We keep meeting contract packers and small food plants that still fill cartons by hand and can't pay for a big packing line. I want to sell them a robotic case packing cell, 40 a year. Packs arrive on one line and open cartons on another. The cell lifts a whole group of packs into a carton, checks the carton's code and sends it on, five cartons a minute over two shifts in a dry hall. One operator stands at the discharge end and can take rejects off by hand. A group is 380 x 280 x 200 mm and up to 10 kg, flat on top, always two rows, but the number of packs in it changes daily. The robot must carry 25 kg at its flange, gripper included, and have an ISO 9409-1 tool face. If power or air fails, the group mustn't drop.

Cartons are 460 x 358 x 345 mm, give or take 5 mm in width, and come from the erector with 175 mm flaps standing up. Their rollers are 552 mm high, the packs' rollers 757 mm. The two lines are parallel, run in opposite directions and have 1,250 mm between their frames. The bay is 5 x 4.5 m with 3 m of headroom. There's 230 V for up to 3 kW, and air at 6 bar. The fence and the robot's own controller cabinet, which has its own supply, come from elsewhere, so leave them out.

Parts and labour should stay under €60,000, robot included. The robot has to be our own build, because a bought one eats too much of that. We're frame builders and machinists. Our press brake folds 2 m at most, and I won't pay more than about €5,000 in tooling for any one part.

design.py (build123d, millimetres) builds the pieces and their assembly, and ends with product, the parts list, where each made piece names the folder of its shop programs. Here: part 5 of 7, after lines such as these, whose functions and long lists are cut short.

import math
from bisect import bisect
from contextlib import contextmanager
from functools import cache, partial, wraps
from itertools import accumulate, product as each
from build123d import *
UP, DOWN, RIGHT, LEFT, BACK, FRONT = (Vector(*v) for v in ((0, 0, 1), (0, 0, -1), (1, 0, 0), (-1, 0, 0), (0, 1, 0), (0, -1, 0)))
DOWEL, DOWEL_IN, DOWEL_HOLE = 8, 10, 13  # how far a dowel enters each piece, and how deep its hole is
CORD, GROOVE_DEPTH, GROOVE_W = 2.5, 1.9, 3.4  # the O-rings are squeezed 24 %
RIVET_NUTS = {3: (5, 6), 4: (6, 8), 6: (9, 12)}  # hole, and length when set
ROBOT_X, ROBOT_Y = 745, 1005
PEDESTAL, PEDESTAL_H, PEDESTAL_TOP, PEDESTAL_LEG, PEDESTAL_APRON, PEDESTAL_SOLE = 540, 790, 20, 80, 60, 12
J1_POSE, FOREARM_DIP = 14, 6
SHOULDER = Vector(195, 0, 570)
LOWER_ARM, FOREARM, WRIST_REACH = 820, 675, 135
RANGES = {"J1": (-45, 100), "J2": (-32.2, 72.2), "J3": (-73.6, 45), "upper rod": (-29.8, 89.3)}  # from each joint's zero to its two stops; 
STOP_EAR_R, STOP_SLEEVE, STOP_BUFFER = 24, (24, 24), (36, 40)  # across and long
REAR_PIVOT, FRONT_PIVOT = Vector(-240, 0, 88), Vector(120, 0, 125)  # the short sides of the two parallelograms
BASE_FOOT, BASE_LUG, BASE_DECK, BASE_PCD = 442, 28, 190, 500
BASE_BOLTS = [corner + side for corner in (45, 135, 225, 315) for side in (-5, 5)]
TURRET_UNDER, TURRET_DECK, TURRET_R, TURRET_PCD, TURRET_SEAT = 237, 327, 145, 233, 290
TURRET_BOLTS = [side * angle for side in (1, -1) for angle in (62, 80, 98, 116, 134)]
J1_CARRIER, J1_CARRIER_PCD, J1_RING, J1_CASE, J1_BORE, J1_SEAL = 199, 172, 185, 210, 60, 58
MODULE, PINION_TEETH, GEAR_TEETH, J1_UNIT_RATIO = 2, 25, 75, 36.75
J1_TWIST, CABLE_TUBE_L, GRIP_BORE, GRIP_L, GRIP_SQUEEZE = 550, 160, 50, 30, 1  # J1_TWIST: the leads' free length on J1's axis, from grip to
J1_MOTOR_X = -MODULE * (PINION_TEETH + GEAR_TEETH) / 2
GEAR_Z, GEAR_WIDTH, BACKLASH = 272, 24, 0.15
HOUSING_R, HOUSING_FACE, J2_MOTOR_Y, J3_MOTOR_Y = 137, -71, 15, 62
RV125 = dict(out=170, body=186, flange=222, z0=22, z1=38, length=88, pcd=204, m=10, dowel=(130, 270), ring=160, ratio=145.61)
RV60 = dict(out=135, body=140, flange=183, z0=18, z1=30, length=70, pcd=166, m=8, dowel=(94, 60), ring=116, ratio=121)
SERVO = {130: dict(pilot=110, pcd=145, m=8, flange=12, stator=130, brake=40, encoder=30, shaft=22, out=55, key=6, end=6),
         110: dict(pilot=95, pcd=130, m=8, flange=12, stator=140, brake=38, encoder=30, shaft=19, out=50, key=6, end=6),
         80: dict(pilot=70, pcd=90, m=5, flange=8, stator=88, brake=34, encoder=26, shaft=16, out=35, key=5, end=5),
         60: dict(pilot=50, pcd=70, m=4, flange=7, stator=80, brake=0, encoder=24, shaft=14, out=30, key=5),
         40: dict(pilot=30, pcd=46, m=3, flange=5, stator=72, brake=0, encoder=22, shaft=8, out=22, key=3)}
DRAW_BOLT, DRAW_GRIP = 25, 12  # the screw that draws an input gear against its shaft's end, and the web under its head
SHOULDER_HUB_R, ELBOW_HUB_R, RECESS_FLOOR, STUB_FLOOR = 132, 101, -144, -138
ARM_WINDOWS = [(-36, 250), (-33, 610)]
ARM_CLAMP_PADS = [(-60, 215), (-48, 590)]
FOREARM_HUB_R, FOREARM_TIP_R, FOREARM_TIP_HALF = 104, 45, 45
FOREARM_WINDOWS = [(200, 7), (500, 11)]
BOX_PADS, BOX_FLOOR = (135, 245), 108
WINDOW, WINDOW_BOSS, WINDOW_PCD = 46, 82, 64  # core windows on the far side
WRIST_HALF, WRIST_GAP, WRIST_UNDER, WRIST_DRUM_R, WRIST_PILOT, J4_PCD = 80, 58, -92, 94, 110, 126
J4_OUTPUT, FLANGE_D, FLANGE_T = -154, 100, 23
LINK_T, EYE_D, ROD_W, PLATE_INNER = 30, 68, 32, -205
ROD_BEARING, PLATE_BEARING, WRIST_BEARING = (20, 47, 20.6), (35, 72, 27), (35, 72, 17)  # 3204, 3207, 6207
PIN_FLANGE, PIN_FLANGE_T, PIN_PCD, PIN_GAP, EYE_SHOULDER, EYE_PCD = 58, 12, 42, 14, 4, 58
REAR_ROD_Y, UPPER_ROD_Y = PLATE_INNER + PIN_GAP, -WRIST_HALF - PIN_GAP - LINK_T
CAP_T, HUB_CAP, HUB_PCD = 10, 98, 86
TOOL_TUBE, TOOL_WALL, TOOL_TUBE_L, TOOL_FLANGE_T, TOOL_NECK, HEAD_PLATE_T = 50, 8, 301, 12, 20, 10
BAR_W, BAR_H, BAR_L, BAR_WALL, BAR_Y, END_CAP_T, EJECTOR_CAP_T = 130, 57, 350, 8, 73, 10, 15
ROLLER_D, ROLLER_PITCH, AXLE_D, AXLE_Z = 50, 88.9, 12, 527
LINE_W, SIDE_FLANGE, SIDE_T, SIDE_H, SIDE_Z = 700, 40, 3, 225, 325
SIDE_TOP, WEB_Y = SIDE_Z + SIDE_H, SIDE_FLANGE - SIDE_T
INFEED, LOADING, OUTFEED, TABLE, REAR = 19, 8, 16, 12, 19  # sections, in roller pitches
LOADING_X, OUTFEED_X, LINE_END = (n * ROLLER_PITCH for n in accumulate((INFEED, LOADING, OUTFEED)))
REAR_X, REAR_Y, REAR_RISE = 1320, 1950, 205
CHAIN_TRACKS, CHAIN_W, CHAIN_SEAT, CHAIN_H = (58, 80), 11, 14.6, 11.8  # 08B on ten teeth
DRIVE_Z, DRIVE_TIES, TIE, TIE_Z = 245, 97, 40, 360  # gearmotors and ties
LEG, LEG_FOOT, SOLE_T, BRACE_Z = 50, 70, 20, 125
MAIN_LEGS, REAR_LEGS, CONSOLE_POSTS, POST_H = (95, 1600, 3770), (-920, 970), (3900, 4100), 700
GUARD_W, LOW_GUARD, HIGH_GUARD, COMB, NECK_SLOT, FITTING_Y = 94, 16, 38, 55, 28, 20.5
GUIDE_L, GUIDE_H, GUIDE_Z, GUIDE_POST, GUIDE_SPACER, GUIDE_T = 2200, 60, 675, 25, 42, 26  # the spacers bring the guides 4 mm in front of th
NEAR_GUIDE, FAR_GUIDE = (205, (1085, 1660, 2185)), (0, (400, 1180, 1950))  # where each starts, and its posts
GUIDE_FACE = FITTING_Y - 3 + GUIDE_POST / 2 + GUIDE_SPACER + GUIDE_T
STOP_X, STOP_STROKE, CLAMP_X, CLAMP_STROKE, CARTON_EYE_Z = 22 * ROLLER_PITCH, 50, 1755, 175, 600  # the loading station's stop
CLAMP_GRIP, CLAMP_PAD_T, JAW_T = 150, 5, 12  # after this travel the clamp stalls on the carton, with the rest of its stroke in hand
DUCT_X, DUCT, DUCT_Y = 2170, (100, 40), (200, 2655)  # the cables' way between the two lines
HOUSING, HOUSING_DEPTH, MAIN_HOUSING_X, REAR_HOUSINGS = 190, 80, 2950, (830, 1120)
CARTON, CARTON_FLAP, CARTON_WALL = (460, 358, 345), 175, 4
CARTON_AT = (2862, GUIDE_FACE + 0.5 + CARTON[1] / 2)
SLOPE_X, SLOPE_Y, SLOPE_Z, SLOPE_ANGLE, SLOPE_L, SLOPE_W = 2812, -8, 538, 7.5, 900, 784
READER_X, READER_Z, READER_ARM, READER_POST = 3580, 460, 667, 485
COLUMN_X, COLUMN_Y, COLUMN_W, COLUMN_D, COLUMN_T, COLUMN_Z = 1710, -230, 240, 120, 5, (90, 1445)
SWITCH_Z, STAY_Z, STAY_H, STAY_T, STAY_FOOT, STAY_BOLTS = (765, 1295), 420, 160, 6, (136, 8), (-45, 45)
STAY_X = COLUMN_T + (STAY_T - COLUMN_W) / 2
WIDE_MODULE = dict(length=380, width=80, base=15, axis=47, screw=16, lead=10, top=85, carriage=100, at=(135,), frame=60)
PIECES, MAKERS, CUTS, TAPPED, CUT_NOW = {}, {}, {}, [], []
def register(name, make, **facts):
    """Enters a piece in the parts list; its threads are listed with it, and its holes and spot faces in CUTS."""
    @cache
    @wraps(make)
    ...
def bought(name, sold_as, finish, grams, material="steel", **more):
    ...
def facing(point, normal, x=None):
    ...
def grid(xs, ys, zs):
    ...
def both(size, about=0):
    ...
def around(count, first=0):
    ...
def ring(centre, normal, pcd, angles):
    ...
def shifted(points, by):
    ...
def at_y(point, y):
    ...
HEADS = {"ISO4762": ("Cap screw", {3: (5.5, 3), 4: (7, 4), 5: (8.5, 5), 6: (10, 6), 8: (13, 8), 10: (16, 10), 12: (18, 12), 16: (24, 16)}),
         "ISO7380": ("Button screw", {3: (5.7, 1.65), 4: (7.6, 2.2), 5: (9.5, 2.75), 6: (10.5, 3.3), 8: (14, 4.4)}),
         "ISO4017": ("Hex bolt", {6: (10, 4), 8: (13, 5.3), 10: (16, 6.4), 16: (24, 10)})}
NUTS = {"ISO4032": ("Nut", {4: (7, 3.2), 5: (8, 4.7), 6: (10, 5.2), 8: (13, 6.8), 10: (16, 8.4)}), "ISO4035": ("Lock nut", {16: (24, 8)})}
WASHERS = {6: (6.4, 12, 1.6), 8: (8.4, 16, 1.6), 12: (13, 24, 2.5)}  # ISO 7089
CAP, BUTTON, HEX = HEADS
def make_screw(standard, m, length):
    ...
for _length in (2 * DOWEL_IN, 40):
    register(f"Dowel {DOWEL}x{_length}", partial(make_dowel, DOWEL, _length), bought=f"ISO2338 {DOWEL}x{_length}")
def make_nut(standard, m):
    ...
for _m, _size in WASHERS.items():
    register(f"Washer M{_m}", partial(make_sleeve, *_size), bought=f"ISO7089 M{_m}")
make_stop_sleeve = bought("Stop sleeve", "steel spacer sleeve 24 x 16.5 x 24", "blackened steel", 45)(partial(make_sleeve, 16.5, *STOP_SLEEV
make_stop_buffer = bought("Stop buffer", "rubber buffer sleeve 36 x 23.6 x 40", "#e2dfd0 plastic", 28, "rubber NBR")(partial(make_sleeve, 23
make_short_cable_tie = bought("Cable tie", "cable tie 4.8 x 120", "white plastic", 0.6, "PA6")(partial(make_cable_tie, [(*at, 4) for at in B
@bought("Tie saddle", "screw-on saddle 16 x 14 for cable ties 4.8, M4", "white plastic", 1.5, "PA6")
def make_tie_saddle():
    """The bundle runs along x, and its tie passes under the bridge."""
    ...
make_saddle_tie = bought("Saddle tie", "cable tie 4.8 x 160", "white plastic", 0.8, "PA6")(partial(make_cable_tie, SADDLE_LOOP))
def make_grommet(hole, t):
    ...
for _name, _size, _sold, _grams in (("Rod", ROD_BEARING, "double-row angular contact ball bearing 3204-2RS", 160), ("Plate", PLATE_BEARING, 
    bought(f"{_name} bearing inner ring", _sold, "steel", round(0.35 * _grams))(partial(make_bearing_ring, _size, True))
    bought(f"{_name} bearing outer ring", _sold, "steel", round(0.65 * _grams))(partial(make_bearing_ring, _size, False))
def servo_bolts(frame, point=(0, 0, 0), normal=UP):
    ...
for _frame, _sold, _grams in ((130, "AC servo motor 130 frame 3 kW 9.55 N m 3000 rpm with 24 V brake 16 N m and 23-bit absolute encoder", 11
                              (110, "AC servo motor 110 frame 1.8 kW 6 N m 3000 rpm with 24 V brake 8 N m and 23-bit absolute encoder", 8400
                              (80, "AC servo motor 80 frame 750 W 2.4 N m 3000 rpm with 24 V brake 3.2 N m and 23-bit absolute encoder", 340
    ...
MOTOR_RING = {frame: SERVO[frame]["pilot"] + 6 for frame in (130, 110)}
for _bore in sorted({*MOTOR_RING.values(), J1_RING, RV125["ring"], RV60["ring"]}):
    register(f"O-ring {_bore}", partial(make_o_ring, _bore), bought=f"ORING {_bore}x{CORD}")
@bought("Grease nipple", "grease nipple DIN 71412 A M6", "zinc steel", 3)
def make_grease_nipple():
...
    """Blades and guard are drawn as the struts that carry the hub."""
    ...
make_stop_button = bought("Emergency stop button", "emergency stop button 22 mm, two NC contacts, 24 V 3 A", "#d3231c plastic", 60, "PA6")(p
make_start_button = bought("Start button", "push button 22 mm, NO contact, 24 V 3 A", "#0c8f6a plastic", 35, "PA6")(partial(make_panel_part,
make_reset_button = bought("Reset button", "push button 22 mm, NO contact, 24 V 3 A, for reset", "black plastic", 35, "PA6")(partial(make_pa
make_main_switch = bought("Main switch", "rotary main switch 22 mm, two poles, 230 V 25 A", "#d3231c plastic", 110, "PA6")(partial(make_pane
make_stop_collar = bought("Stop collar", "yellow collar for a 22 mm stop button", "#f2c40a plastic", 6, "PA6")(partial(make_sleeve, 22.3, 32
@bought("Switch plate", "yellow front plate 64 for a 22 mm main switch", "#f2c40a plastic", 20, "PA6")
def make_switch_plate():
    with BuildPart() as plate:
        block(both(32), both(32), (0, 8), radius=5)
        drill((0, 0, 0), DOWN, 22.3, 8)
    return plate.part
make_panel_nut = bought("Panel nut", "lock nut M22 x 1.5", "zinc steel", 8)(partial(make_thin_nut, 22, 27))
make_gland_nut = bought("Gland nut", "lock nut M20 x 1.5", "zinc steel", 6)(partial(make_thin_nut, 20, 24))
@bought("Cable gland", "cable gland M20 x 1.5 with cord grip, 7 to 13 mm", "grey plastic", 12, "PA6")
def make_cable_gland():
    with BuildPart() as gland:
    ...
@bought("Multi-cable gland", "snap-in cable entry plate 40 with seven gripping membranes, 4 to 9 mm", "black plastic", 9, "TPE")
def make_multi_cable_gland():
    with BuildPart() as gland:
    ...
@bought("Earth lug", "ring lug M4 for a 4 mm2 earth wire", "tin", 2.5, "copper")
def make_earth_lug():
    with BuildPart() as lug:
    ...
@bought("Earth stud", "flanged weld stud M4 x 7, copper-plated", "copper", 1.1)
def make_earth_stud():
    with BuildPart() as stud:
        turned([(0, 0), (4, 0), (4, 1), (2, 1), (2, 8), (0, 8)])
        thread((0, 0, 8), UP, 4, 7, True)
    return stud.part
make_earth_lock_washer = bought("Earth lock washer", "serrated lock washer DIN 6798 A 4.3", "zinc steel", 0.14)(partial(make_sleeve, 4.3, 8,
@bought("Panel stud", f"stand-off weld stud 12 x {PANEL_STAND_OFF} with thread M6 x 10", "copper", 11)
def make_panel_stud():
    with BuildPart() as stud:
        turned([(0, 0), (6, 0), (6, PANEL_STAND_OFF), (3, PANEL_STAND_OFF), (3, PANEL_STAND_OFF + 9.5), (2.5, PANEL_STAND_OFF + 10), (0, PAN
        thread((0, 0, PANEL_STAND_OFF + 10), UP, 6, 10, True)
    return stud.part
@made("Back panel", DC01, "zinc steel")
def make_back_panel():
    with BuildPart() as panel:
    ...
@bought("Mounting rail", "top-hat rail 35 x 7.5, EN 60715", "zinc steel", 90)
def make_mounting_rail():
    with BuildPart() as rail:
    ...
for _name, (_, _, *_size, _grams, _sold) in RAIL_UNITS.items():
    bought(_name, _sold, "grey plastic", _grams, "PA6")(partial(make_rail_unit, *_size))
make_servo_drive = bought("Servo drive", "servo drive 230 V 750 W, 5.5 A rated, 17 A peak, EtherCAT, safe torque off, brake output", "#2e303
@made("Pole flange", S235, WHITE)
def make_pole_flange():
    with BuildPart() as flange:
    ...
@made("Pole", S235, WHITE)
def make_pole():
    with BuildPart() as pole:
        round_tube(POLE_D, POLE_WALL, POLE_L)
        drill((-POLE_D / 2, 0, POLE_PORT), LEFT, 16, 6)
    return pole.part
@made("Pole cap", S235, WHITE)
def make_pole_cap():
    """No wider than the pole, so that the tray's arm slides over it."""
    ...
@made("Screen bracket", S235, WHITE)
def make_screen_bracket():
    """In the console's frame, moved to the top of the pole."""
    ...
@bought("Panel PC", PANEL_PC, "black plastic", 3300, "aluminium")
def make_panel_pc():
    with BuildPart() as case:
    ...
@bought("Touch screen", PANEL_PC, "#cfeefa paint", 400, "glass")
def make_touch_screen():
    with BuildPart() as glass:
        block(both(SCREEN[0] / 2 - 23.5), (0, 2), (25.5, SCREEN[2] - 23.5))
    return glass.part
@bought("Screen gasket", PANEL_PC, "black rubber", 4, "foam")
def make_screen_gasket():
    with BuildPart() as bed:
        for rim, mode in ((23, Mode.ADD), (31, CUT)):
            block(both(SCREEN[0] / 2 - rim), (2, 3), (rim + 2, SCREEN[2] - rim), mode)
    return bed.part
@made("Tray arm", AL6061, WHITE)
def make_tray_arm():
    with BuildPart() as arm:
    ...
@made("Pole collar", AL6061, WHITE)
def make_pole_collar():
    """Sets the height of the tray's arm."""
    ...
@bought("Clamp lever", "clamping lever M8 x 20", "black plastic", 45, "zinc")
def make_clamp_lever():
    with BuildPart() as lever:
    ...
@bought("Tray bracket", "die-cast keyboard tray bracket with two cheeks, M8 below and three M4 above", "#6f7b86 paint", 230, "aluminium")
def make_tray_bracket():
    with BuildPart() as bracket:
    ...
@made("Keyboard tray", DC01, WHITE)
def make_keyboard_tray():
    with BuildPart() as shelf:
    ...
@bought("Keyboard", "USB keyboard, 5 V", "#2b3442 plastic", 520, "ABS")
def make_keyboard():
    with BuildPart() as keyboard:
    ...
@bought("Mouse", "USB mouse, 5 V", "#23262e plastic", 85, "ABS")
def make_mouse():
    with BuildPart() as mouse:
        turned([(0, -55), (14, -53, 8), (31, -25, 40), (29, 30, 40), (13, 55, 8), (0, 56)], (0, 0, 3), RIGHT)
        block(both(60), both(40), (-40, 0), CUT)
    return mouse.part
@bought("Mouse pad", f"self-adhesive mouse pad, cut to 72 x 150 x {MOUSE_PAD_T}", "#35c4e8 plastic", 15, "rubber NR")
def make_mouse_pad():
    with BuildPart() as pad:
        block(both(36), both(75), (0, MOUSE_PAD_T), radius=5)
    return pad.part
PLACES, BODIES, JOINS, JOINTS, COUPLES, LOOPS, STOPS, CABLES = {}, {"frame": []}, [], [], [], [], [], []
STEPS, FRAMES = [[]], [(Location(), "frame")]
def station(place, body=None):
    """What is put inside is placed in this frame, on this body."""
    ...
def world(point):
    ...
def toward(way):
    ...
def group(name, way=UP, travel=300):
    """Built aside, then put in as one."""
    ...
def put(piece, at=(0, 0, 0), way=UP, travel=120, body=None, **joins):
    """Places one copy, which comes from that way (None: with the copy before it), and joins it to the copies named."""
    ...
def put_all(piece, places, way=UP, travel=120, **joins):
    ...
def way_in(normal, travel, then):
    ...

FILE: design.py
def screws(standard, m, length, points, normal, then=None, travel=None, **more):
    """Screws whose heads lie on the points, on the side of the normal; then is the way out of a tight place. All are locked but the small button heads on covers and plastic housings."""
    name = f"{HEADS[standard][0]} M{m}x{length}" + ", thread lock" * (standard != BUTTON or m >= 6)
    if name not in PIECES:
        register(name, partial(make_screw, standard, m, length), bought=f"{standard} M{m}x{length}")
    travel = travel or length + 2
    return put_all(name, [facing(p, normal) for p in points], way_in(normal, travel, then), travel, **more)


def nuts(m, points, normal, standard="ISO4032", travel=20, then=None):
    name = f"{NUTS[standard][0]} M{m}"
    if name not in PIECES:
        register(name, partial(make_nut, standard, m), bought=f"{standard} M{m}")
    return put_all(name, [facing(p, normal) for p in points], way_in(normal, travel, then), travel)


def washers(m, points, normal):
    """Returns the points on which the screws' heads lie."""
    put_all(f"Washer M{m}", [facing(p, normal) for p in points], normal, 20)
    return shifted(points, normal * WASHERS[m][2])


def dowel(point, normal, into):
    """Pressed into the face that has this outward normal; the next piece slips over it."""
    put(f"Dowel {DOWEL}x{2 * DOWEL_IN}", facing(Vector(point) - normal * DOWEL_IN, normal), normal, 30, press=into)


def stop_pin(point, normal, buffered=True):
    """A sleeve under an M16 screw, with a rubber buffer over both; returns what the next link meets."""
    sleeve = put("Stop sleeve", facing(point, normal), normal, 30)
    screws(CAP, 16, 50, [point + normal * STOP_SLEEVE[1]], normal)
    return put("Stop buffer", facing(point, normal), normal, 50, press=sleeve) if buffered else sleeve


def stopped_hinge(name, on, moves, at, axis, pose, meets, **more):
    """A joint of the arm, drawn so far from its zero; at each end of its range two copies meet."""
    ends = [angle - pose for angle in RANGES[name]]
    joint(name, "hinge", on, moves, at, axis, range=ends, **more)
    STOPS.extend({"joint": name, "at": angle, "between": list(between)} for angle, between in zip(ends, meets))


def joint(name, kind, on, moves, at, axis, **more):
    JOINTS.append({"name": name, "type": kind, "on": on, "moves": moves, "at": world(at), "axis": toward(axis), **more})


def couple(follows, drive, between, **more):
    COUPLES.append({"follows": follows, "drive": drive, "between": between, **more})


def copies(piece):
    return [place * MAKERS[piece]() for place in PLACES[piece]]


MOTORS, PLUGS, FOREARM_BUFFERS = {}, {}, []


def spots(*points):
    """Corners of a cable's way, on the station's body."""
    return [(FRAMES[-1][1], Vector(world(p))) for p in points]


def plug(name, point, way, straight=25):
    PLUGS[name] = spots(point, Vector(point) + way * straight)


def cable(d, finish, *legs, radius=None, free=False):
    """A cable along corners that are rounded to the radius, or to one of their own; a name stands for the plug at its start or end. A free one takes its own curve from body to body."""
    corners = [c for k, leg in enumerate(legs) for c in (PLUGS[leg][::-1 if k else 1] if isinstance(leg, str) else leg)]
    runs = [b[1] - a[1] for a, b in zip(corners, corners[1:])]
    ways = [run.normalized() for run in runs]
    need = [0] + [(corner[2] if len(corner) > 2 else radius or 5 * d) * math.tan(math.radians(a.get_angle(b)) / 2) for corner, a, b in zip(corners[1:], ways, ways[1:])] + [0]
    share = [min(1, run.length / (a + b + 1e-9)) for run, a, b in zip(runs, need, need[1:])]
    through = [(*corners[0], ways[0])]
    for k, (body, corner, *_) in enumerate(corners[1:-1], 1):
        reach = need[k] * min(share[k - 1], share[k])
        through += [(body, corner - ways[k - 1] * reach, ways[k - 1]), (body, corner + ways[k] * reach, ways[k])]
    through.append((*corners[-1], ways[-1]))
    if free:
        through = [p for k, p in enumerate(through) if all(beside[0] == p[0] for beside in through[max(k - 1, 0):k + 2])]
    kept = [p for p, before in zip(through, [None] + through) if before is None or (p[1] - before[1]).length > 3]
    CABLES.append({"d": d, "finish": finish, "through": [[body, [round(v, 1) for v in p], [round(v, 3) for v in way]] for body, p, way in kept]})


def servo(axis, frame, point, normal, x=None, on_shaft=None):
    """A servo with its flange on the point. Its rotor is a body on a hinge of its own."""
    place, rotor_body = facing(point, normal, x), f"{axis} rotor"
    stator = put(f"Servo {frame} stator", place, normal, SERVO[frame]["out"] + 30)
    rotor = put(f"Servo {frame} rotor", place, None, body=rotor_body, **({"press": on_shaft} if on_shaft else {}))
    for part in ["brake"] * bool(SERVO[frame]["brake"]) + ["encoder"]:
        put(f"Servo {frame} {part}", place, None)
    joint(rotor_body, "hinge", FRAMES[-1][1], rotor_body, point, normal)
    MOTORS[axis], s = [stator, rotor], SERVO[frame]
    with station(FRAMES[-1][0] * place):
        plug(f"{axis} power", (0, 0.62 * frame, s["stator"] - 0.2 * frame), BACK, 28)
        plug(f"{axis} encoder", (0, 0.5 * frame, s["stator"] + s["brake"] + s["encoder"] / 2 - 2), BACK, 28)
    return rotor


def servo_screws(frame, point, normal):
    s = SERVO[frame]
    screws(CAP, s["m"], {8: 25, 5: 20, 4: 16, 3: 12}[s["m"]], servo_bolts(frame, Vector(point) + normal * s["flange"], normal), normal)


def geared_servo(axis, frame, gear_piece, point, normal, x):
    """A reducer's input gear is keyed and bolted to the servo's shaft on the bench, and goes in with it; returns the gear."""
    s, body = SERVO[frame], f"{axis} rotor"
    with group(f"{axis} motor", normal, 170):
        servo(axis, frame, point, normal, x)
        gear = put(gear_piece, facing(point, normal, x), -normal, 60, body=body)
        screws(CAP, s["end"], DRAW_BOLT, [point - normal * (s["out"] + DRAW_GRIP)], -normal, travel=120, body=body)
    servo_screws(frame, point, normal)
    return gear


def o_ring(bore, point, normal):
    put(f"O-ring {bore}", facing(Vector(point) - normal * (GROOVE_DEPTH / 2), normal), normal, 30)


def close_grease_ports(axis, normal):
    for piece, point in zip(("Grease nipple", "Grease plug, with sealant"), GREASE[axis]):
        put(piece, facing(point, normal), normal, 15)


def rivet_nuts(*sheets):
    """Sets a nut in each rivet hole of these copies."""
    sizes = {hole: m for m, (hole, _) in RIVET_NUTS.items()}
    for sheet in sheets:
        piece, number = sheet.rsplit("-", 1)
        MAKERS[piece]()
        with station(PLACES[piece][int(number) - 1]):
            for _, point, normal, d, _ in (cut for cut in CUTS[piece] if cut[0] == "rivet nut"):
                put(f"Rivet nut M{sizes[d]}", facing(point, normal), normal, 16, crimp=sheet)


def core_cover(point, normal):
    put("Core cover", facing(point, normal), normal, 30)
    screws(BUTTON, 4, 8, ring(Vector(point) + normal * 2, normal, WINDOW_PCD, around(4, 45)), normal)


def bearing(kind, point, normal, shaft_body, shaft=None):
    """A bearing that stands on the point and comes from the side of the normal, into an H7 seat under a cap."""
    put(f"{kind} bearing outer ring", facing(point, normal), normal, 50)
    return put(f"{kind} bearing inner ring", facing(point, normal), None, body=shaft_body, **({"press": shaft} if shaft else {}))


def cap(piece, point, normal, pcd, first=45):
    put(piece, facing(point, normal) * Rot(0, 0, first - 45), normal, 30)
    screws(CAP, 4, 16, flange_screws(Vector(point) + normal * (CAP_T - 3), normal, pcd, first), normal)


def end_washer(piece, point, normal, body):
    put(piece, facing(point, normal), normal, 30, body=body)
    screws(BUTTON, 8, 16, [Vector(point) + normal * 4], normal, body=body)


def grommets(hole, points, normal, sheet, t=1.5):
    """Snap bushings in holes of this size, from the side of the normal."""
    name = f"Grommet {hole}"
    if name not in PIECES:
        bought(name, f"snap-in cable grommet for a {hole} mm hole in {t:g} mm sheet", "black plastic", round(hole / 10), "TPE")(partial(make_grommet, hole, t))
    put_all(name, [facing(p, normal) for p in points], normal, 15, snap=sheet)


def earth_point(name, point, normal, sheet, toward_wire):
    """A welded stud, kept free of paint, with a toothed washer, the wire's lug and a nut."""
    put("Earth stud", facing(point, normal), normal, 20, weld=sheet)
    put("Earth lock washer", facing(point + normal, normal), normal, 20)
    put("Earth lug", facing(point + normal * 1.5, normal, toward_wire), normal, 20)
    nuts(4, [point + normal * 2.5], normal)
    plug(f"{name} earth", point + normal * 4.5 + toward_wire * 17, toward_wire)


def board(piece, place, posts):
    with station(FRAMES[-1][0] * place):
        put_all("Board spacer", posts, UP, 15)
        name = put(piece, (0, 0, 8), UP, 30)
        screws(CAP, 3, 6, shifted(posts, UP * 9.6), UP)
    return name


ON_PEDESTAL = Pos(ROBOT_X, ROBOT_Y, PEDESTAL_H)
ON_TURRET = ON_PEDESTAL * Rot(0, 0, J1_POSE)
ON_SHOULDER = ON_TURRET * Pos(*SHOULDER)
ON_ELBOW = ON_SHOULDER * Pos(*ELBOW)
ON_FOREARM = ON_ELBOW * Rot(0, FOREARM_DIP, 0)
ON_WRIST = ON_FOREARM * Pos(*TIP) * Rot(0, -FOREARM_DIP, 0)
ON_FLANGE = ON_WRIST * Pos(WRIST_REACH, 0, J4_OUTPUT) * Rot(0, 0, -J1_POSE)
HEAD_Z, BAR_END = NECK_END - FLANGE_T - TOOL_TUBE_L - HEAD_PLATE_T, BAR_L / 2 + GASKET_GAP
ON_EJECTOR_CAP = facing((BAR_END, 0, -BAR_H / 2), RIGHT)


def assemble_pedestal():
    with station(Pos(ROBOT_X, ROBOT_Y, 0)), group("pedestal"):
        top = put("Pedestal top", (0, 0, PEDESTAL_H - PEDESTAL_TOP))
        put("Anchor tube", (0, 0, PEDESTAL_H), DOWN, weld=top)
        corners = [Rot(0, 0, a) * Pos(LEG_AT, LEG_AT, 0) for a in around(4)]
        legs = put_all("Pedestal leg", [c * Pos(0, 0, PEDESTAL_SOLE) for c in corners], DOWN, weld=top)
        for z, way in ((PEDESTAL_H - PEDESTAL_TOP - PEDESTAL_APRON / 2, DOWN), (90, DOWN)):
            for k, a in enumerate(around(4)):
                put("Pedestal rail", Rot(0, 0, a) * facing((LEG_AT - PEDESTAL_LEG / 2, LEG_AT + 2, z), LEFT), Vector(0, 1, 0).rotate(Axis.Z, a), weld=[legs[k], legs[(k + 1) % 4]])
        for corner, leg in zip(corners, legs):
            put("Pedestal sole", corner, DOWN, weld=leg)


def assemble_base_and_turret():
    with station(ON_PEDESTAL):
        base = put("Base", travel=200)
        screws(CAP, 16, 45, ring((0, 0, BASE_LUG), UP, BASE_PCD, BASE_BOLTS), UP)
        put_all(f"Dowel {DOWEL}x40", shifted(BASE_DOWELS, DOWN * 16), UP, 60, press=base)
        buffers = [stop_pin(p, UP) for p in BASE_STOPS]
        dowel(J1_CARRIER_DOWEL + UP * (BASE_DECK - 4), UP, base)
        port = Vector(BASE_PORT_X, 0, BASE_PORT_Z)
        with group("connector", LEFT, 80):
            rivet_nuts(put("Connector plate", port))
            put("Robot socket", port + Vector(-3, 0, SOCKET_Z), LEFT, 40)
            screws(CAP, 4, 16, shifted(PLUG_SCREWS, port + LEFT * 7), LEFT)
            board("Battery board", facing(port + UP * BATTERY_Z, RIGHT), BATTERY_POSTS)
        screws(CAP, 5, 12, shifted(BASE_PORT_SCREWS, LEFT * 3), LEFT)
        put("J1 lip seal", (0, 0, BASE_DECK - 14), press="Base-1")
        o_ring(J1_RING, (0, 0, BASE_DECK - 4), UP)
        put("J1 reducer carrier", (0, 0, BASE_DECK - 4))
        put("J1 reducer O-ring", (0, 0, TURRET_UNDER + RING_AT), None, body="turret")
        put("J1 reducer case", Rot(0, 0, J1_POSE) * Pos(0, 0, TURRET_UNDER), None, body="turret")
        put("J1 centre gear", Rot(0, 0, J1_POSE) * Pos(0, 0, GEAR_Z), None, body="centre gear")
        screws(CAP, 10, 80, ring((0, 0, BASE_DECK + 56), UP, J1_CARRIER_PCD, J1_CARRIER_BOLTS), UP)
    with station(ON_TURRET, "turret"):
        with group("turret", UP, 150):
            turret = put("Turret")
            dowel(J1_CASE_DOWEL + UP * TURRET_UNDER, DOWN, turret)
            pin = stop_pin(TURRET_STOP, DOWN, False)
        stopped_hinge("J1", "frame", "turret", (0, 0, TURRET_UNDER), UP, J1_POSE, [(pin, buffer) for buffer in buffers])
        screws(CAP, 10, 70, ring((0, 0, TURRET_SEAT), UP, TURRET_PCD, TURRET_BOLTS), UP)
        tube = put("Cable tube", (0, 0, TURRET_DECK), travel=170, press=turret)
        put("Cable grip", (0, 0, TURRET_DECK), travel=50, press=tube)
        with station(ON_PEDESTAL, "frame"):
            put("Cable grip", (0, 0, GRIP_L - ANCHOR_L), DOWN, 50, press="Anchor tube-1")
        core_cover(at_y(NECK_WINDOW, NECK_WINDOW_Y), BACK)
        motor = Vector(J1_MOTOR_X, 0, TURRET_DECK)
        close_grease_ports("J1", UP)
        o_ring(MOTOR_RING[130], motor, UP)
        with group("J1 motor", UP, 100):
            servo("J1", 130, motor, UP)
            put("J1 pinion", (J1_MOTOR_X, 0, GEAR_Z), DOWN, 60, body="J1 rotor")
            put("Pinion washer", facing((J1_MOTOR_X, 0, GEAR_Z), DOWN), DOWN, 20, body="J1 rotor")
            screws(BUTTON, 6, 16, [(J1_MOTOR_X, 0, GEAR_Z - 4)], DOWN, body="J1 rotor")
        servo_screws(130, motor, UP)
        joint("centre gear", "hinge", "turret", "centre gear", (0, 0, GEAR_Z), UP)
        couple("centre gear", "J1", ["J1 centre gear-1", "J1 reducer carrier-1"], ratio=J1_UNIT_RATIO, unit=True)
        couple("J1 rotor", "centre gear", ["J1 pinion-1", "J1 centre gear-1"], ratio=-GEAR_TEETH / PINION_TEETH)


def reducer_drive(axis, rv, frame, motor_y, housing, output_body):
    """A cycloidal reducer and its servo, on the two faces of a housing about the station's y axis."""
    output, motor = (0, HOUSING_FACE - rv["z1"], 0), Vector(0, motor_y, 0)
    dowel(case_dowel(rv), FRONT, housing)
    put(f"{axis} reducer case", output, FRONT, 200)
    put(f"{axis} reducer O-ring", facing((0, HOUSING_FACE + RING_AT, 0), BACK), None)
    with station(ON_SHOULDER if axis == "J2" else ON_ELBOW):
        put(f"{axis} reducer output", output, None, body=output_body)
    screws(CAP, rv["m"], rv["z1"] - rv["z0"] + {10: 19, 8: 13}[rv["m"]], case_bolts(rv, output[1] + rv["z0"]), FRONT)
    close_grease_ports(axis, BACK)
    o_ring(MOTOR_RING[frame], motor, BACK)
    gear = geared_servo(axis, frame, f"{axis} input gear", motor, BACK, RIGHT if axis == "J2" else LEFT)
    couple(f"{axis} rotor", axis, [gear, f"{axis} reducer output-1"], ratio=rv["ratio"], unit=True)


def assemble_arms():
    with station(ON_SHOULDER, "turret"):
        reducer_drive("J2", RV125, 130, J2_MOTOR_Y, "Turret-1", "lower arm")
        stopped_hinge("J2", "turret", "lower arm", (0, HOUSING_FACE, 0), BACK, 0, [("Lower arm-1", stop_pin(p, FRONT)) for p in J2_STOPS])
    with station(ON_SHOULDER, "lower arm"):
        with group("lower arm", FRONT):
            arm = put("Lower arm")
            for centre, rv, output in ((Vector(), RV125, J2_OUTPUT_Y), (ELBOW, RV60, J3_OUTPUT_Y)):
                dowel(centre + output_dowel(rv, output), BACK, arm)
                o_ring(rv["ring"], at_y(centre, output), BACK)
            for x, z in ARM_WINDOWS:
                core_cover((x, ARM_WINDOW_Y, z), BACK)
        screws(CAP, 12, 55, washers(12, shoulder_bolts(RECESS_FLOOR), FRONT), FRONT)
    with station(ON_FOREARM, "forearm"), group("forearm", BACK):
        forearm = put("Forearm")
        for x, z in FOREARM_WINDOWS:
            core_cover((x, forearm_window_y(x), z), BACK)
        reducer_drive("J3", RV60, 110, J3_MOTOR_Y, forearm, "lower arm")
        FOREARM_BUFFERS.extend(stop_pin(p, FRONT) for p in J3_STOPS)
        stopped_hinge("J3", "lower arm", "forearm", (0, HOUSING_FACE, 0), BACK, FOREARM_DIP, [(buffer, arm) for buffer in FOREARM_BUFFERS[:2]], after={"J2": 44})
    with station(ON_ELBOW, "lower arm"):
        put("Elbow stub", facing((0, STUB_FLOOR, 0), FRONT), FRONT, 80)
        screws(CAP, 10, 70, elbow_bolts(STUB_FLOOR - STUB_FLANGE_T + 7), FRONT)
    with station(ON_WRIST, "wrist"):
        put("Wrist", way=RIGHT, travel=150)
        shaft = put("Wrist shaft", facing((0, 0, 0), BACK), FRONT, 170, body="forearm", press=forearm)
        put("Wrist spacer", facing(BACK * FOREARM_TIP_HALF, BACK), BACK, 50, body="forearm")
        for way in (FRONT, BACK):
            bearing("Wrist", way * SHAFT_SHOULDER, way, "forearm", shaft)
            end_washer("Stub washer", way * (SHAFT_SHOULDER + WRIST_BEARING[2]), way, "forearm")
            put("Wrist shim", facing(way * (SHAFT_SHOULDER + WRIST_BEARING[2]), way), way, 30)
            cap("Wrist cap", way * WRIST_HALF, way, HUB_PCD, 0)
        joint("wrist pivot", "hinge", "forearm", "wrist", (0, 0, 0), BACK)
        with group("J4 drive", DOWN, 220):
            put("J4 reducer case", J4)
            put("J4 reducer output", Pos(*J4) * Rot(0, 0, -J1_POSE), None, body="tool")
            hub = geared_servo("J4", 80, "J4 wave generator", J4 + UP * J4_MOTOR_Z, UP, FRONT)
        screws(CAP, 6, 20, ring(J4 + DOWN * 10, UP, J4_PCD, around(8, 22.5)), DOWN)
        joint("J4", "hinge", "wrist", "tool", J4 + DOWN * 40, UP, range=[-360, 360])
        couple("J4 rotor", "J4", [hub, "J4 reducer output-1"], ratio=-80, unit=True)


def rod_eye(face, way, pin_body, pin=None, pin_piece=None, reach=SHORT_REACH, turn=0):
    """Bearing, pin, end washer and cap of the eye whose shoulder face lies at this point; the eye opens along way."""
    floor = face + way * EYE_SHOULDER
    inner = bearing("Rod", floor, way, pin_body, pin)
    if pin_piece:
        put(pin_piece, facing(floor - way * reach, way) * Rot(0, 0, turn), -way, 50, body=pin_body, press=inner)
    end_washer("Pin washer", floor + way * ROD_BEARING[2], way, pin_body)
    cap("Eye cap", face + way * LINK_T, way, EYE_PCD)


def assemble_linkage():
    outer = PLATE_INNER - LINK_T
    with station(ON_WRIST, "wrist"):
        top = at_y(FRONT_PIVOT, -WRIST_HALF)
        wrist_pin = put("Wrist rod pin", facing(top, FRONT), FRONT, 40)
        screws(CAP, 6, 16, flange_screws(top + FRONT * (PIN_FLANGE_T - 6)), FRONT)
        LOOPS.append({"between": ["upper rod", "wrist"], "at": world(at_y(FRONT_PIVOT, UPPER_ROD_Y + LINK_T / 2)), "axis": toward(BACK)})
    with station(ON_ELBOW * Pos(*FRONT_PIVOT) * Rot(0, FOREARM_DIP, 0), "upper rod"):
        with group("upper rod", FRONT, 80):
            put("Upper rod", facing((0, UPPER_ROD_Y, 0), BACK))
            rod_eye(Vector(0, UPPER_ROD_Y, 0), BACK, "elbow plate", pin_piece="Long rod pin", reach=LONG_REACH, turn=-FOREARM_DIP)
        rod_eye(Vector(FOREARM, UPPER_ROD_Y + LINK_T, 0), FRONT, "wrist", wrist_pin)
        # Whatever J2 is, the rod's eye meets a buffer 16 degrees before the parallelogram's dead centre, and 2 before the rod would reach the elbow's hub.
        # The controller keeps the forearm within these stops, between 26 degrees up and 88 down.
        stopped_hinge("upper rod", "elbow plate", "upper rod", (0, UPPER_ROD_Y + LINK_T / 2, 0), BACK, FOREARM_DIP, [(FOREARM_BUFFERS[k], "Upper rod-1") for k in (2, 0)])
    with station(ON_TURRET, "turret"):
        for point in BRACKET_DOWELS:
            dowel(point + BRACKET_FOOT, FRONT, "Turret-1")
        with group("rear rod", FRONT, 80):
            with station(ON_SHOULDER * Pos(*REAR_PIVOT), "rear rod"):
                put("Rear rod", facing((0, REAR_ROD_Y, 0), BACK, UP))
                for z, pin_body in ((0, "turret"), (LOWER_ARM, "elbow plate")):
                    rod_eye(Vector(0, REAR_ROD_Y, z), BACK, pin_body, pin_piece="Rod pin")
                joint("rear rod", "hinge", "turret", "rear rod", (0, REAR_ROD_Y + LINK_T / 2, 0), BACK)
                LOOPS.append({"between": ["rear rod", "elbow plate"], "at": world((0, REAR_ROD_Y + LINK_T / 2, LOWER_ARM)), "axis": toward(BACK)})
            put("Rod bracket", facing(BRACKET_FOOT, FRONT), FRONT, 50)
            screws(CAP, 6, 35, flange_screws(at_y(SHOULDER + REAR_PIVOT, outer + 5)), FRONT)
            with station(ON_TURRET * Pos(*BRACKET_FOOT)):
                put("Conduit plate", way=BACK, travel=30)
                screws(CAP, 6, 16, shifted(GLAND_PLATE_SCREWS, BACK * GLAND_PLATE_T), BACK)
                put("Conduit fitting", facing(GLAND_AT, FRONT), FRONT, 30)
                put("Conduit nut", facing(at_y(GLAND_AT, GLAND_PLATE_T), BACK), BACK, 20)
        screws(CAP, 8, 35, shifted(BRACKET_BOLTS, at_y(BRACKET_FOOT, outer + 10)), FRONT)
    with station(ON_ELBOW, "elbow plate"):
        put("Elbow plate", facing((0, PLATE_INNER, 0), FRONT), FRONT, 60)
        for pivot in (REAR_PIVOT, FRONT_PIVOT):
            screws(CAP, 6, 35, flange_screws(at_y(pivot, outer + 5)), FRONT)
        bearing("Plate", (0, outer + PLATE_BEARING[2], 0), FRONT, "lower arm", "Elbow stub-1")
        end_washer("Stub washer", (0, outer, 0), FRONT, "lower arm")
        cap("Plate cap", (0, outer, 0), FRONT, HUB_PCD)
        joint("elbow plate", "hinge", "lower arm", "elbow plate", (0, outer + LINK_T / 2, 0), BACK)


def conduit_clamp(point, normal, x=None, length=40):
    place = facing(point, normal, x)
    put("Conduit clamp", place, normal, 60)
    with station(FRAMES[-1][0] * place):
        screws(CAP, 5, length, grid(both(23), 0, CLAMP_SEAT), UP)


def assemble_dress_pack():
    with station(ON_SHOULDER, "lower arm"):
        for (x, z), stand_off in zip(ARM_CLAMP_PADS, CLAMP_STAND_OFF):
            pad = Vector(x, ARM_PAD_Y - stand_off, z)
            if stand_off:
                put_all("Bracket spacer", [facing(p, FRONT) for p in grid(both(14, x), ARM_PAD_Y, z)], FRONT, 60)
            put("Clamp bracket", pad, FRONT, 40)
            screws(CAP, 6, 55 if stand_off else 16, shifted(grid(both(14), -CLAMP_BRACKET_T, 0), pad), FRONT)
            conduit_clamp(pad + CLAMP_AT, FRONT)
    with station(ON_FOREARM * Pos(0, 0, BOX_FLOOR), "forearm"):
        rivet_nuts(put("Box floor"))
        screws(BUTTON, 6, 12, grid(BOX_PADS, both(18), 3), UP)
        conduit_clamp(POST_CLAMP, UP, BACK, 45)
        nuts(5, shifted(grid(0, both(23), -3), POST_CLAMP), DOWN)
        board("Valve board", Pos(*VALVE_BOARD_AT), VALVE_POSTS)
        put("Vacuum valve", VALVE_AT)
        screws(CAP, 4, 40, shifted(grid(both(20), 0, 31), VALVE_AT), UP)
        put("Vacuum switch", GAUGE_AT)
        screws(BUTTON, 4, 12, shifted(GAUGE_SCREWS, GAUGE_AT + UP * 3), UP)
        put_all("Box grommet", [facing(port + UP * 3, way, UP.cross(way)) for port, way in BOX_PORTS], UP, 60)
        put("Box cover", facing((sum(BOX_X) / 2, 0, 3 + BOX_H), DOWN))
        screws(BUTTON, 4, 12, shifted(BOX_SCREWS, UP * 1.5), UP)


def assemble_head():
    with station(ON_FLANGE, "tool"):
        flange = put("Tool flange", way=DOWN, travel=40)
        screws(CAP, 6, 25, ring((0, 0, 7 - FLANGE_T), UP, 63, FLANGE_SCREWS), DOWN)
        put("Dowel 8x20", facing((0, 40, 13 - FLANGE_T), DOWN), DOWN, 30, press=flange)
        tube_foot = HEAD_Z + HEAD_PLATE_T
        with group("tool stem", DOWN, 60):
            tube = put("Tool tube", (0, 0, tube_foot))
            put("Tool adaptor", (0, 0, -FLANGE_T), weld=tube)
            put("Head plate", (0, 0, HEAD_Z), DOWN, weld=tube)
        screws(CAP, 8, 22, ring((0, 0, -FLANGE_T - TOOL_FLANGE_T), UP, 80, TOOL_BOLTS), DOWN)
        put("Air splitter", (TOOL_TUBE / 2, 0, tube_foot + SPLITTER_Z), RIGHT, 30)
        screws(CAP, 5, 25, [(TOOL_TUBE / 2 + 16, 0, tube_foot + SPLITTER_Z)], RIGHT)
        lying = RELEASE_SPLITTER + UP * HEAD_Z
        put("Air splitter", facing(lying, RIGHT, UP), UP, 30)
        screws(CAP, 5, 25, [lying + UP * 16], UP)
        for k, y in enumerate(both(BAR_Y)):
            bar = ON_FLANGE * Pos(0, y, HEAD_Z)
            with station(bar), group(f"suction bar {k + 1}", DOWN, 80):
                put("Suction bar")
                for way in (LEFT, RIGHT):
                    put("Bar gasket", facing(way * (BAR_L / 2) + DOWN * (BAR_H / 2), way), way, 20)
                put("Blind cap", facing((-BAR_END, 0, -BAR_H / 2), LEFT), LEFT, 30)
                # The ejectors get their hoses on the bench, and go into the bar with their cap.
                with station(bar * ON_EJECTOR_CAP), group(f"ejector cap {k + 1}", UP, 130):
                    put("Ejector cap")
                    put_all("Nozzle fitting", [facing(p, DOWN) for p in NOZZLE_FEEDS], DOWN, 20)
                    put_all("Vacuum ejector", grid(EJECTOR_Y, 0, EJECTOR_CAP_T), UP, 110)
                    put("Air inlet", facing(CAP_INLET, BACK), BACK, 20)
                for way in (LEFT, RIGHT):
                    screws(CAP, 5, 16, grid(way.X * (BAR_END + BAR_CAP_GRIP), *BAR_CORNERS), way)
                put("Air inlet", (BAR_PORT_X, 0, 0), travel=20)
                put_all("Suction cup", CUP_SEATS, DOWN, 20)
        screws(CAP, 6, 20, shifted(HEAD_SCREWS, UP * tube_foot), UP)


ON_MAIN, ON_REAR = Pos(0, 0, 0), Pos(REAR_X, REAR_Y, REAR_RISE)
ON_FINGER_PLATE = Pos(GROUP_AT[0] - WIDE_MODULE["at"][0], REAR_Y + LINE_W - WIDE_MODULE["top"], GROUP_AT[1])
ON_SLOPE = Pos(SLOPE_X, SLOPE_Y, SLOPE_Z) * Rot(SLOPE_ANGLE, 0, 0)
FEET, DRIVE_UNITS = [], {}
CARTON_FLAPS = {"leading flap": RIGHT, "trailing flap": LEFT, "near flap": FRONT, "far flap": BACK}


def far_side(line, x):
    """The frame of a conveyor's far side, turned round, with its origin at this x."""
    return line * Pos(x, LINE_W, 0) * Rot(0, 0, 180)


def frame_section(line, name, x, count, ties, before=None, first_plate="End plate"):
    """Two sides with their end plates, tied together; returns the near side, the far side and the ties."""
    length, sides = count * ROLLER_PITCH, []
    with station(line * Pos(x, 0, 0)):
        with group(name + " section", UP):
            sides.append(put(f"{name} near side", (0, 0, SIDE_Z)))
            bars = put_all("Cross tie", [facing((at, SIDE_FLANGE, TIE_Z), BACK) for at in ties], BACK, weld=sides[0])
            with station(far_side(line, x + length)):
                sides.append(put(f"{name} far side", (0, 0, SIDE_Z), FRONT, weld=bars))
            for side, frame, way in zip(sides, (line * Pos(x, 0, 0), far_side(line, x + length)), (1, -1)):
                with station(frame):
                    for plate, at in zip((first_plate, "End plate")[::way], (0, length - END_PLATE_T)):
                        put(plate, (at, 0, SIDE_Z), FRONT, 50, weld=side)
        for y, out in ((17, FRONT), (LINE_W - 17, BACK)) if before else ():
            points = grid(END_PLATE_T, y, [SIDE_Z + z for z in JOINT_BOLTS])
            screws(HEX, 8, 25, points, RIGHT, out * 40)
            nuts(8, shifted(points, LEFT * 2 * END_PLATE_T), LEFT, travel=15, then=out * 40)
    return (*sides, bars)


def stiffener(frame, x, side):
    """A web under the flange beside a sensor post, away from the nearest roller's bolt."""
    away = 1 if x % ROLLER_PITCH > ROLLER_PITCH / 2 else -1
    with station(frame):
        put("End plate", (x + 17 * away - END_PLATE_T / 2, 0, SIDE_Z), FRONT, 50, weld=side)


def chain_floor(piece, frame, sides):
    with station(frame):
        put(piece, (0, 0, CHAIN_FLOOR_Z), UP, 80, weld=sides)

def drive_mount(frame, ties):
    with station(frame):
        plate = put("Motor plate", way=DOWN, travel=330, weld=ties)
        put_all("Shroud cheek", grid((-DRIVE_HALF, DRIVE_HALF - SIDE_T), 0, 0), DOWN, 330, weld=plate)
        return put("Drive shroud", way=FRONT, weld=plate)


def leg(piece, x, y, under, sole="Leg sole"):
    name = put(piece, (x, y, LEG_FOOT), DOWN, weld=under)
    put(sole, (x, y, LEG_FOOT), DOWN, 30, weld=name)
    return name


def rail(piece, start, along, between):
    return put(piece, facing(start, along), DOWN, 150, weld=between)


def levelling_feet(points, under=LEG_FOOT - SOLE_T):
    for x, y in points:
        with group(f"foot {len(FEET) + 1}", DOWN, 80):
            FEET.append(put("Levelling foot", (x, y, 0)))
            nuts(16, [(x, y, under - 8)], UP, "ISO4035", 80)


LEG_YS = (LEG / 2, LINE_W - LEG / 2)


def assemble_main_frame():
    with group("main frame"):
        drive_1, drive_2 = ZONE_1_DRIVE * ROLLER_PITCH, (OUTFEED - ZONE_2_DRIVE) * ROLLER_PITCH
        a = frame_section(ON_MAIN, "Infeed", 0, INFEED, (*both(DRIVE_TIES, drive_1), 1250, 1500))
        b = frame_section(ON_MAIN, "Loading", LOADING_X, LOADING, (STOP_X - LOADING_X, 580), True)
        c = frame_section(ON_MAIN, "Outfeed", OUTFEED_X, OUTFEED, (*both(DRIVE_TIES, drive_2), 130, 600), True)
        put("Reader backing", (READER_X, SIDE_FLANGE, 0), BACK, 30, weld=c[0])
        stiffener(far_side(ON_MAIN, LINE_END), LINE_END - MAIN_HOUSING_X, c[1])
        put("Stay backing", (COLUMN_X + STAY_X, SIDE_FLANGE, STAY_Z), BACK, 30, weld=a[0])
        put("Cylinder plate", ON_STOP * Pos(RAM_BODY[0] / 2, 0, 0), RIGHT, 30, weld=b[2][0])
        put("Cylinder plate", ON_CLAMP * Pos(RAM_BODY[0] / 2, 0, 0), UP, 30, weld=b[1])
        chain_floor("Infeed chain floor", ON_MAIN, [a[0], b[0]])
        chain_floor("Outfeed chain floor", far_side(ON_MAIN, LINE_END), c[1])
        shrouds = drive_mount(Pos(drive_1, 0, 0), a[2][:2]), drive_mount(far_side(ON_MAIN, OUTFEED_X + drive_2), c[2][:2])
        near, far = ([leg("Main leg", x, y, a[k]) for x in MAIN_LEGS[:2]] for k, y in enumerate(LEG_YS))
        far.append(leg("Main leg", MAIN_LEGS[2], LEG_YS[1], c[1]))
        stub = put("Stub leg", (MAIN_LEGS[2], LEG_YS[0], BRACE_Z + LEG / 2), DOWN, weld=c[0])
        for legs, y in zip((near, far), LEG_YS):
            rail("Infeed brace", (MAIN_LEGS[0] + LEG / 2, y, BRACE_Z), RIGHT, legs[:2])
        far_brace = rail("Far brace", (MAIN_LEGS[1] + LEG / 2, LEG_YS[1], BRACE_Z), RIGHT, far[1:])
        brace = rail("Near brace", (MAIN_LEGS[1] + LEG / 2, LEG_YS[0], BRACE_Z), RIGHT, [near[1], stub])
        crossing = [rail("Leg rail", (x, LEG, BRACE_Z), BACK, list(ends)) for x, ends in zip(MAIN_LEGS, zip(near, far))]
        halves = [rail("Prop rail", (MAIN_LEGS[2], y, BRACE_Z), BACK, end) for y, end in ((LEG, brace), ((LINE_W + LEG) / 2, far[2]))]
        prop = leg("Prop leg", MAIN_LEGS[2], LINE_W / 2, halves)
        crossing.append(halves[0])
        for k, piece in enumerate(("Short cable tray", "Long cable tray")):
            put(piece, (TRAY_ENDS[k], 0, BRACE_Z + LEG / 2), LEFT if k == 0 else RIGHT, TRAY_ENDS[k + 1] - TRAY_ENDS[k], weld=crossing[k:k + 2])
        uprights = put_all("Console post", grid(CONSOLE_POSTS, LEG_YS[0], BRACE_Z + LEG / 2), weld=brace)
        earth_point("frame", Vector(CONSOLE_POSTS[0], LEG, BRACE_Z + 135), BACK, uprights[0], DOWN)
        earth_point("frame to column", Vector(MAIN_LEGS[1] - LEG / 2, LEG_YS[0], BRACE_Z + 140), LEFT, near[1], DOWN)
        earth_point("frame to rear", Vector(DUCT_X - 130, LINE_W, BRACE_Z), BACK, far_brace, RIGHT)
        rivet_nuts(a[0], b[0], c[1], far_brace, *shrouds, *uprights)
        put("Post plug", (MAIN_LEGS[2], LINE_W / 2, BRACE_Z + LEG / 2), travel=20, press=prop)
        put("Post plug", facing((CONSOLE_POSTS[1] + LEG / 2, LEG_YS[0], BRACE_Z), RIGHT), RIGHT, 20, press=brace)
        for x, post in zip(CONSOLE_POSTS, uprights):
            put("Post plug", (x, LEG_YS[0], POST_H), travel=20, press=post)
        levelling_feet([*each(MAIN_LEGS[:2], LEG_YS), *each(MAIN_LEGS[2:], (LINE_W / 2, LEG_YS[1]))])


def rollers(kind, zone, xs, y, z, length, first=1, eye=0):
    """Drops the rollers in between the sides and bolts their axles, through an eye of this width if there is one; each turns on a hinge of its own."""
    tubes = []
    for k, x in enumerate(xs, first):
        body = f"{zone} roller {k}"
        put(f"{kind} roller axle", (x, y, z), UP, 70)
        tubes.append((put(f"{kind} roller", (x, y, z), None, body=body), body))
        joint(body, "hinge", "frame", body, (x, y + length - 12, z), BACK)
    screws(HEX, 8, 16 + eye, grid(xs, y - SIDE_T - eye, z), FRONT)
    screws(HEX, 8, 16 + eye, grid(xs, y + length + SIDE_T + eye, z), BACK, travel=SIDE_FLANGE + 16)
    return tubes


def driven_zone(zone, frame, count, drive):
    """Rollers chained in pairs, and the gearmotor that drives the two above it."""
    with station(frame):
        xs, x, body = roller_xs(count), drive * ROLLER_PITCH, f"{zone} drive"
        tubes = rollers("Driven", zone, xs, SIDE_FLANGE, AXLE_Z, INSIDE)
        centre = Vector(x, MOTOR_PLATE_Y, DRIVE_Z)
        DRIVE_UNITS[body] = [put("Gearmotor", centre, BACK, 50), put("Gearmotor shaft", centre, None, body=body)]
        screws(CAP, 6, 16, shifted(gearmotor_bolts(MOTOR_PLATE_Y - 6), RIGHT * x), FRONT)
        sprocket = put("Drive sprocket", at_y(centre, CHAIN_TRACKS[1]), FRONT, 100, body=body)
        put("Set screw M5x6, thread lock", at_y(centre, CHAIN_TRACKS[1]) + SET_SCREW_AT, UP, 10, body=body)
        joint(body, "hinge", "frame", body, centre, BACK)
        chain = put("Drive chain", (x, CHAIN_TRACKS[1], AXLE_Z), "wound")
        for tube, roller in tubes[drive - 1:drive + 1]:
            couple(roller, body, [tube, sprocket], belt=chain)
        for k in [*range(drive - 2, -1, -1), *range(drive, count - 1)]:
            chain = put("Roller chain", (xs[k], CHAIN_TRACKS[k % 2], AXLE_Z), "wound")
            follower, driver = (tubes[k], tubes[k + 1]) if k < drive else (tubes[k + 1], tubes[k])
            couple(follower[1], driver[1], [follower[0], driver[0]], belt=chain)
        plug(body, centre + Vector(92, 130, 0), RIGHT, 60)
        put("Drive lid", (x, 0, 0), FRONT, 50)
        for way in (LEFT, RIGHT):
            screws(BUTTON, 4, 12, [(x + way.X * (DRIVE_HALF + 1.7), *LID_SCREW)], way)
    return tubes


def posts(piece, xs):
    put_all(piece, grid(xs, FITTING_Y - 3, SIDE_TOP), UP, 60)
    screws(HEX, 8, 20, grid(xs, FITTING_Y - 3, SIDE_TOP - SIDE_T), DOWN, FRONT * 40, 35)


def guard(piece, x, height, screws_at, ends=(), jaw=0):
    """Ends are the places along the guard where an end plate begins; so many of the first screws also hold the clamp's jaw."""
    points, size = grid([x + at for at in screws_at], FITTING_Y - 3, SIDE_TOP), "Low" if height == LOW_GUARD else "High"
    put_all(f"{size} guard spacer", points, UP, 20)
    if ends:
        with group(piece.lower(), UP, 80):
            shell = put(piece, (x, 0, SIDE_TOP))
            put_all(f"{size} guard end", grid([x + at for at in ends], 0, SIDE_TOP), DOWN, 100, weld=shell)
    else:
        shell = put(piece, (x, 0, SIDE_TOP), UP, 80)
    rivet_nuts(shell)
    if jaw:
        put("Carton jaw", (0, 0, SIDE_TOP + height), UP, 30)
        screws(CAP, 6, 50, shifted(points[:jaw], UP * (height + JAW_T)), UP)
    screws(CAP, 6, 30 if height == LOW_GUARD else 50, shifted(points[jaw:], UP * height), UP)


def side_guide(piece, start, xs):
    face = GUIDE_FACE - GUIDE_T
    points = grid(xs, face - GUIDE_SPACER, [SIDE_TOP + z for z in GUIDE_SCREWS])
    posts("Guide post", xs)
    put_all("Guide spacer", [facing(p, BACK) for p in points], BACK, 50)
    with group(piece.lower(), BACK, 60):
        bar = put(piece, (start, face, GUIDE_Z))
        put("Guide liner", (start, face, GUIDE_Z), BACK, 40, snap=bar)
    screws(CAP, 6, 75, shifted(points, FRONT * GUIDE_POST), FRONT)


def photo_eye(point, normal, along):
    put("Photo-eye", facing(point, normal, along), normal, 30)
    screws(CAP, 3, 16, [point + normal * 12 + along * at for at in both(12)], normal)


def post_eye(name, x, z):
    eye = Vector(x + GUIDE_POST / 2, FITTING_Y - 3, z)
    photo_eye(eye, RIGHT, UP)
    PLUGS[name] = spots(eye + Vector(6, 0, -16), eye + Vector(6, -12, -32), at_y(eye, -20) + Vector(6, 0, -45), at_y(eye, -20) + Vector(6, 0, SIDE_Z - 20 - eye.Z))


def home_switch(name, point, normal, along):
    put("Home switch", facing(point, normal, along), normal, 30)
    screws(CAP, 3, 12, [point + normal * 4 + along * at for at in both(14)], normal, travel=50)
    plug(f"{name} home", point + normal * 45, normal)


def ram(axis, name, place, stroke, padded=False):
    """A guided cylinder on its plate, with a bar on its ram."""
    with station(place):
        with group(f"{axis} unit", LEFT, 60):
            body, rod = put(f"{name} cylinder"), put(f"{name} ram", way=None, body=axis)
            bar = put("Carton bar", (0, 0, RAM_PLATE), UP, 20, body=axis)
            screws(CAP, 6, 60, shifted(RAM_BAR_SCREWS, UP * (RAM_PLATE + RAM_BAR[2] - 8)), UP, body=axis)
            if padded:
                put("Clamp pad", (0, 0, RAM_PLATE + RAM_BAR[2]), UP, 20, body=axis, glue=bar)
        screws(CAP, 6, 50, shifted(RAM_BOLTS, LEFT * (RAM_BODY[0] / 2)), LEFT)
        slide(axis, "frame", (0, RAM_RODS[0], -19), UP, (0, rod, body), (stroke, rod, body))
        for k, z in enumerate((-12, 12 - stroke - RAM_EXTRA)):
            plug(f"{axis} port {k + 1}", (0, -RAM_BODY[1] / 2 - 14, z), FRONT, 40)
        plug(f"{axis} switches", (0, -RAM_BODY[1] / 2, -44), FRONT, 40)
    MOTORS[axis] = [body, rod]


def sensor_housing(piece, x, eye):
    top, face = SIDE_TOP + BARS[piece], FITTING_Y - 3 + GUIDE_POST / 2
    posts(piece, [x])
    post_eye(eye, x, top - 115)
    front = facing((x, face + 1.5, top + 8 - HOUSING / 2), FRONT)
    with group(f"sensor housing {len(PLACES.get('Sensor housing', [])) + 1}", UP, 200):
        shell = put("Sensor housing", front)
        put("Housing back", front * Pos(0, 0, HOUSING_DEPTH), FRONT, 30, weld=shell)
    screws(CAP, 5, 12, grid(x, face + 1.5, (top - 22, top - 150)), BACK)


def assemble_main_line():
    assemble_main_frame()
    with station(ON_MAIN):
        x, z = READER_X, READER_Z
        put("Arm rest", (x, WEB_Y, z - 20), FRONT, 60)
        screws(HEX, 6, 16, grid(both(22, x), WEB_Y - 3, ARM_REST_Z), FRONT)
        tip = WEB_Y - READER_ARM
        with group("reader post", FRONT, 80):
            arm = put("Reader arm", facing((x, tip, z), UP, BACK))
            post = put("Reader post", facing((x, tip + 20, z + 20), BACK, UP))
            screws(CAP, 8, 60, grid(both(20, x), tip + 20, z - 20), DOWN)
            corner = Vector(x, tip + 40, z + 20)
            put("Corner bracket", corner, UP, 100)
            for along, normal in ((BACK, UP), (UP, BACK)):
                screws(CAP, 5, 12, [corner + along * CORNER_SCREW + normal * 5], normal)
            put("Profile cap", facing((x, tip, z), FRONT), FRONT, 20, press=arm)
            put("Profile cap", (x, tip + 20, z + 20 + READER_POST), UP, 20, press=post)
            put("Code reader", (x, tip + 40, z + 20 + sum(READER_SCREWS) / 2), BACK, 40)
            screws(CAP, 5, 12, grid(x, tip + 44, [z + 20 + at for at in READER_SCREWS]), BACK)
        screws(HEX, 8, 25, grid(both(20, x), SIDE_FLANGE + END_PLATE_T, z), BACK)
        on_web = lambda points, y: [Vector(at, WEB_Y - y, high) for at, high in points]
        for port, side in ((BOX_PORT, "Infeed near side-1"), (READER_PORT, "Outfeed near side-1")):
            grommets(CABLE_PORT, on_web([port], 0), FRONT, side, SIDE_T)
        put("Field terminals", facing((TERMINAL_BOX_AT[0], WEB_Y, 455), FRONT), FRONT, 60)
        screws(BUTTON, 6, 16, on_web(pair((TERMINAL_BOX_AT[0], 455), 150), 4), FRONT)
        box = put("Terminal box", facing((TERMINAL_BOX_AT[0], WEB_Y - TERMINAL_BOX[2], TERMINAL_BOX_AT[1]), BACK, LEFT), FRONT)
        grommets(34, [TERMINAL_INLET], DOWN, box)
        screws(BUTTON, 6, 16, on_web(TERMINAL_BOX_SCREWS, 1.5), FRONT)
        put("Filter regulator", on_web([AIR_UNIT_AT], 0)[0], FRONT)
        screws(HEX, 6, 16, on_web(pair(AIR_UNIT_AT, 58), 3), FRONT)
        put("Flap valve", on_web([AIR_VALVE_AT], 0)[0], FRONT)
        screws(CAP, 6, 16, on_web(pair(AIR_VALVE_AT, 44), 4), FRONT)
        for piece, at in (("Dump valve", DUMP_VALVE_AT), ("Station valves", STATION_VALVES_AT)):
            put(piece, on_web([at], -SIDE_T)[0], [BACK * 60, UP * 300])
            screws(BUTTON, 6, 12, on_web(stacked(at, VALVE_BOLTS), 0), FRONT)
    ram("carton stop", "Stop", ON_STOP, STOP_STROKE)
    driven_zone("infeed", ON_MAIN, INFEED + LOADING, ZONE_1_DRIVE)
    ram("carton clamp", "Clamp", ON_CLAMP, CLAMP_STROKE, True)
    driven_zone("outfeed", far_side(ON_MAIN, LINE_END), OUTFEED, ZONE_2_DRIVE)
    with station(ON_MAIN):
        guard("Infeed guard", 0, LOW_GUARD, INFEED_GUARD_SCREWS, [0])
        guard("Loading guard", GUARD_SPLIT, LOW_GUARD, LOADING_GUARD_SCREWS, [OUTFEED_X - GUARD_SPLIT - 1.5], len(JAW_SCREWS))
        side_guide("Near guide rail", *NEAR_GUIDE)
    with station(far_side(ON_MAIN, 0)):
        side_guide("Far guide rail", -FAR_GUIDE[0] - GUIDE_L, [-x for x in FAR_GUIDE[1]])
        post_eye("carton eye", -FAR_GUIDE[1][2], CARTON_EYE_Z)
    with station(far_side(ON_MAIN, LINE_END)):
        guard("Outfeed guard", 0, HIGH_GUARD, FAR_GUARD_SCREWS, [0, OUTFEED * ROLLER_PITCH - 3.5])
        sensor_housing("Short sensor post", LINE_END - MAIN_HOUSING_X, "outfeed eye")
    foot = (*CARTON_AT, AXLE_Z + ROLLER_D / 2)
    put("Carton", foot, body="carton")
    # The carton lies loose on the rollers, which move it by friction
    joint("carton", "slide", "frame", "carton", foot, RIGHT, range=[-1300, 700], loose=True)
    for name, out in CARTON_FLAPS.items():
        crease = Vector(foot) + out * (abs(out.dot(Vector(*CARTON))) / 2) + UP * CARTON[2]
        flap = put(f"Carton {'end' if out.X else 'side'} flap", facing(crease, UP, out), None, body=name)
        joint(name, "hinge", "carton", name, crease, UP.cross(out), range=[0, 20], flexes=flap)
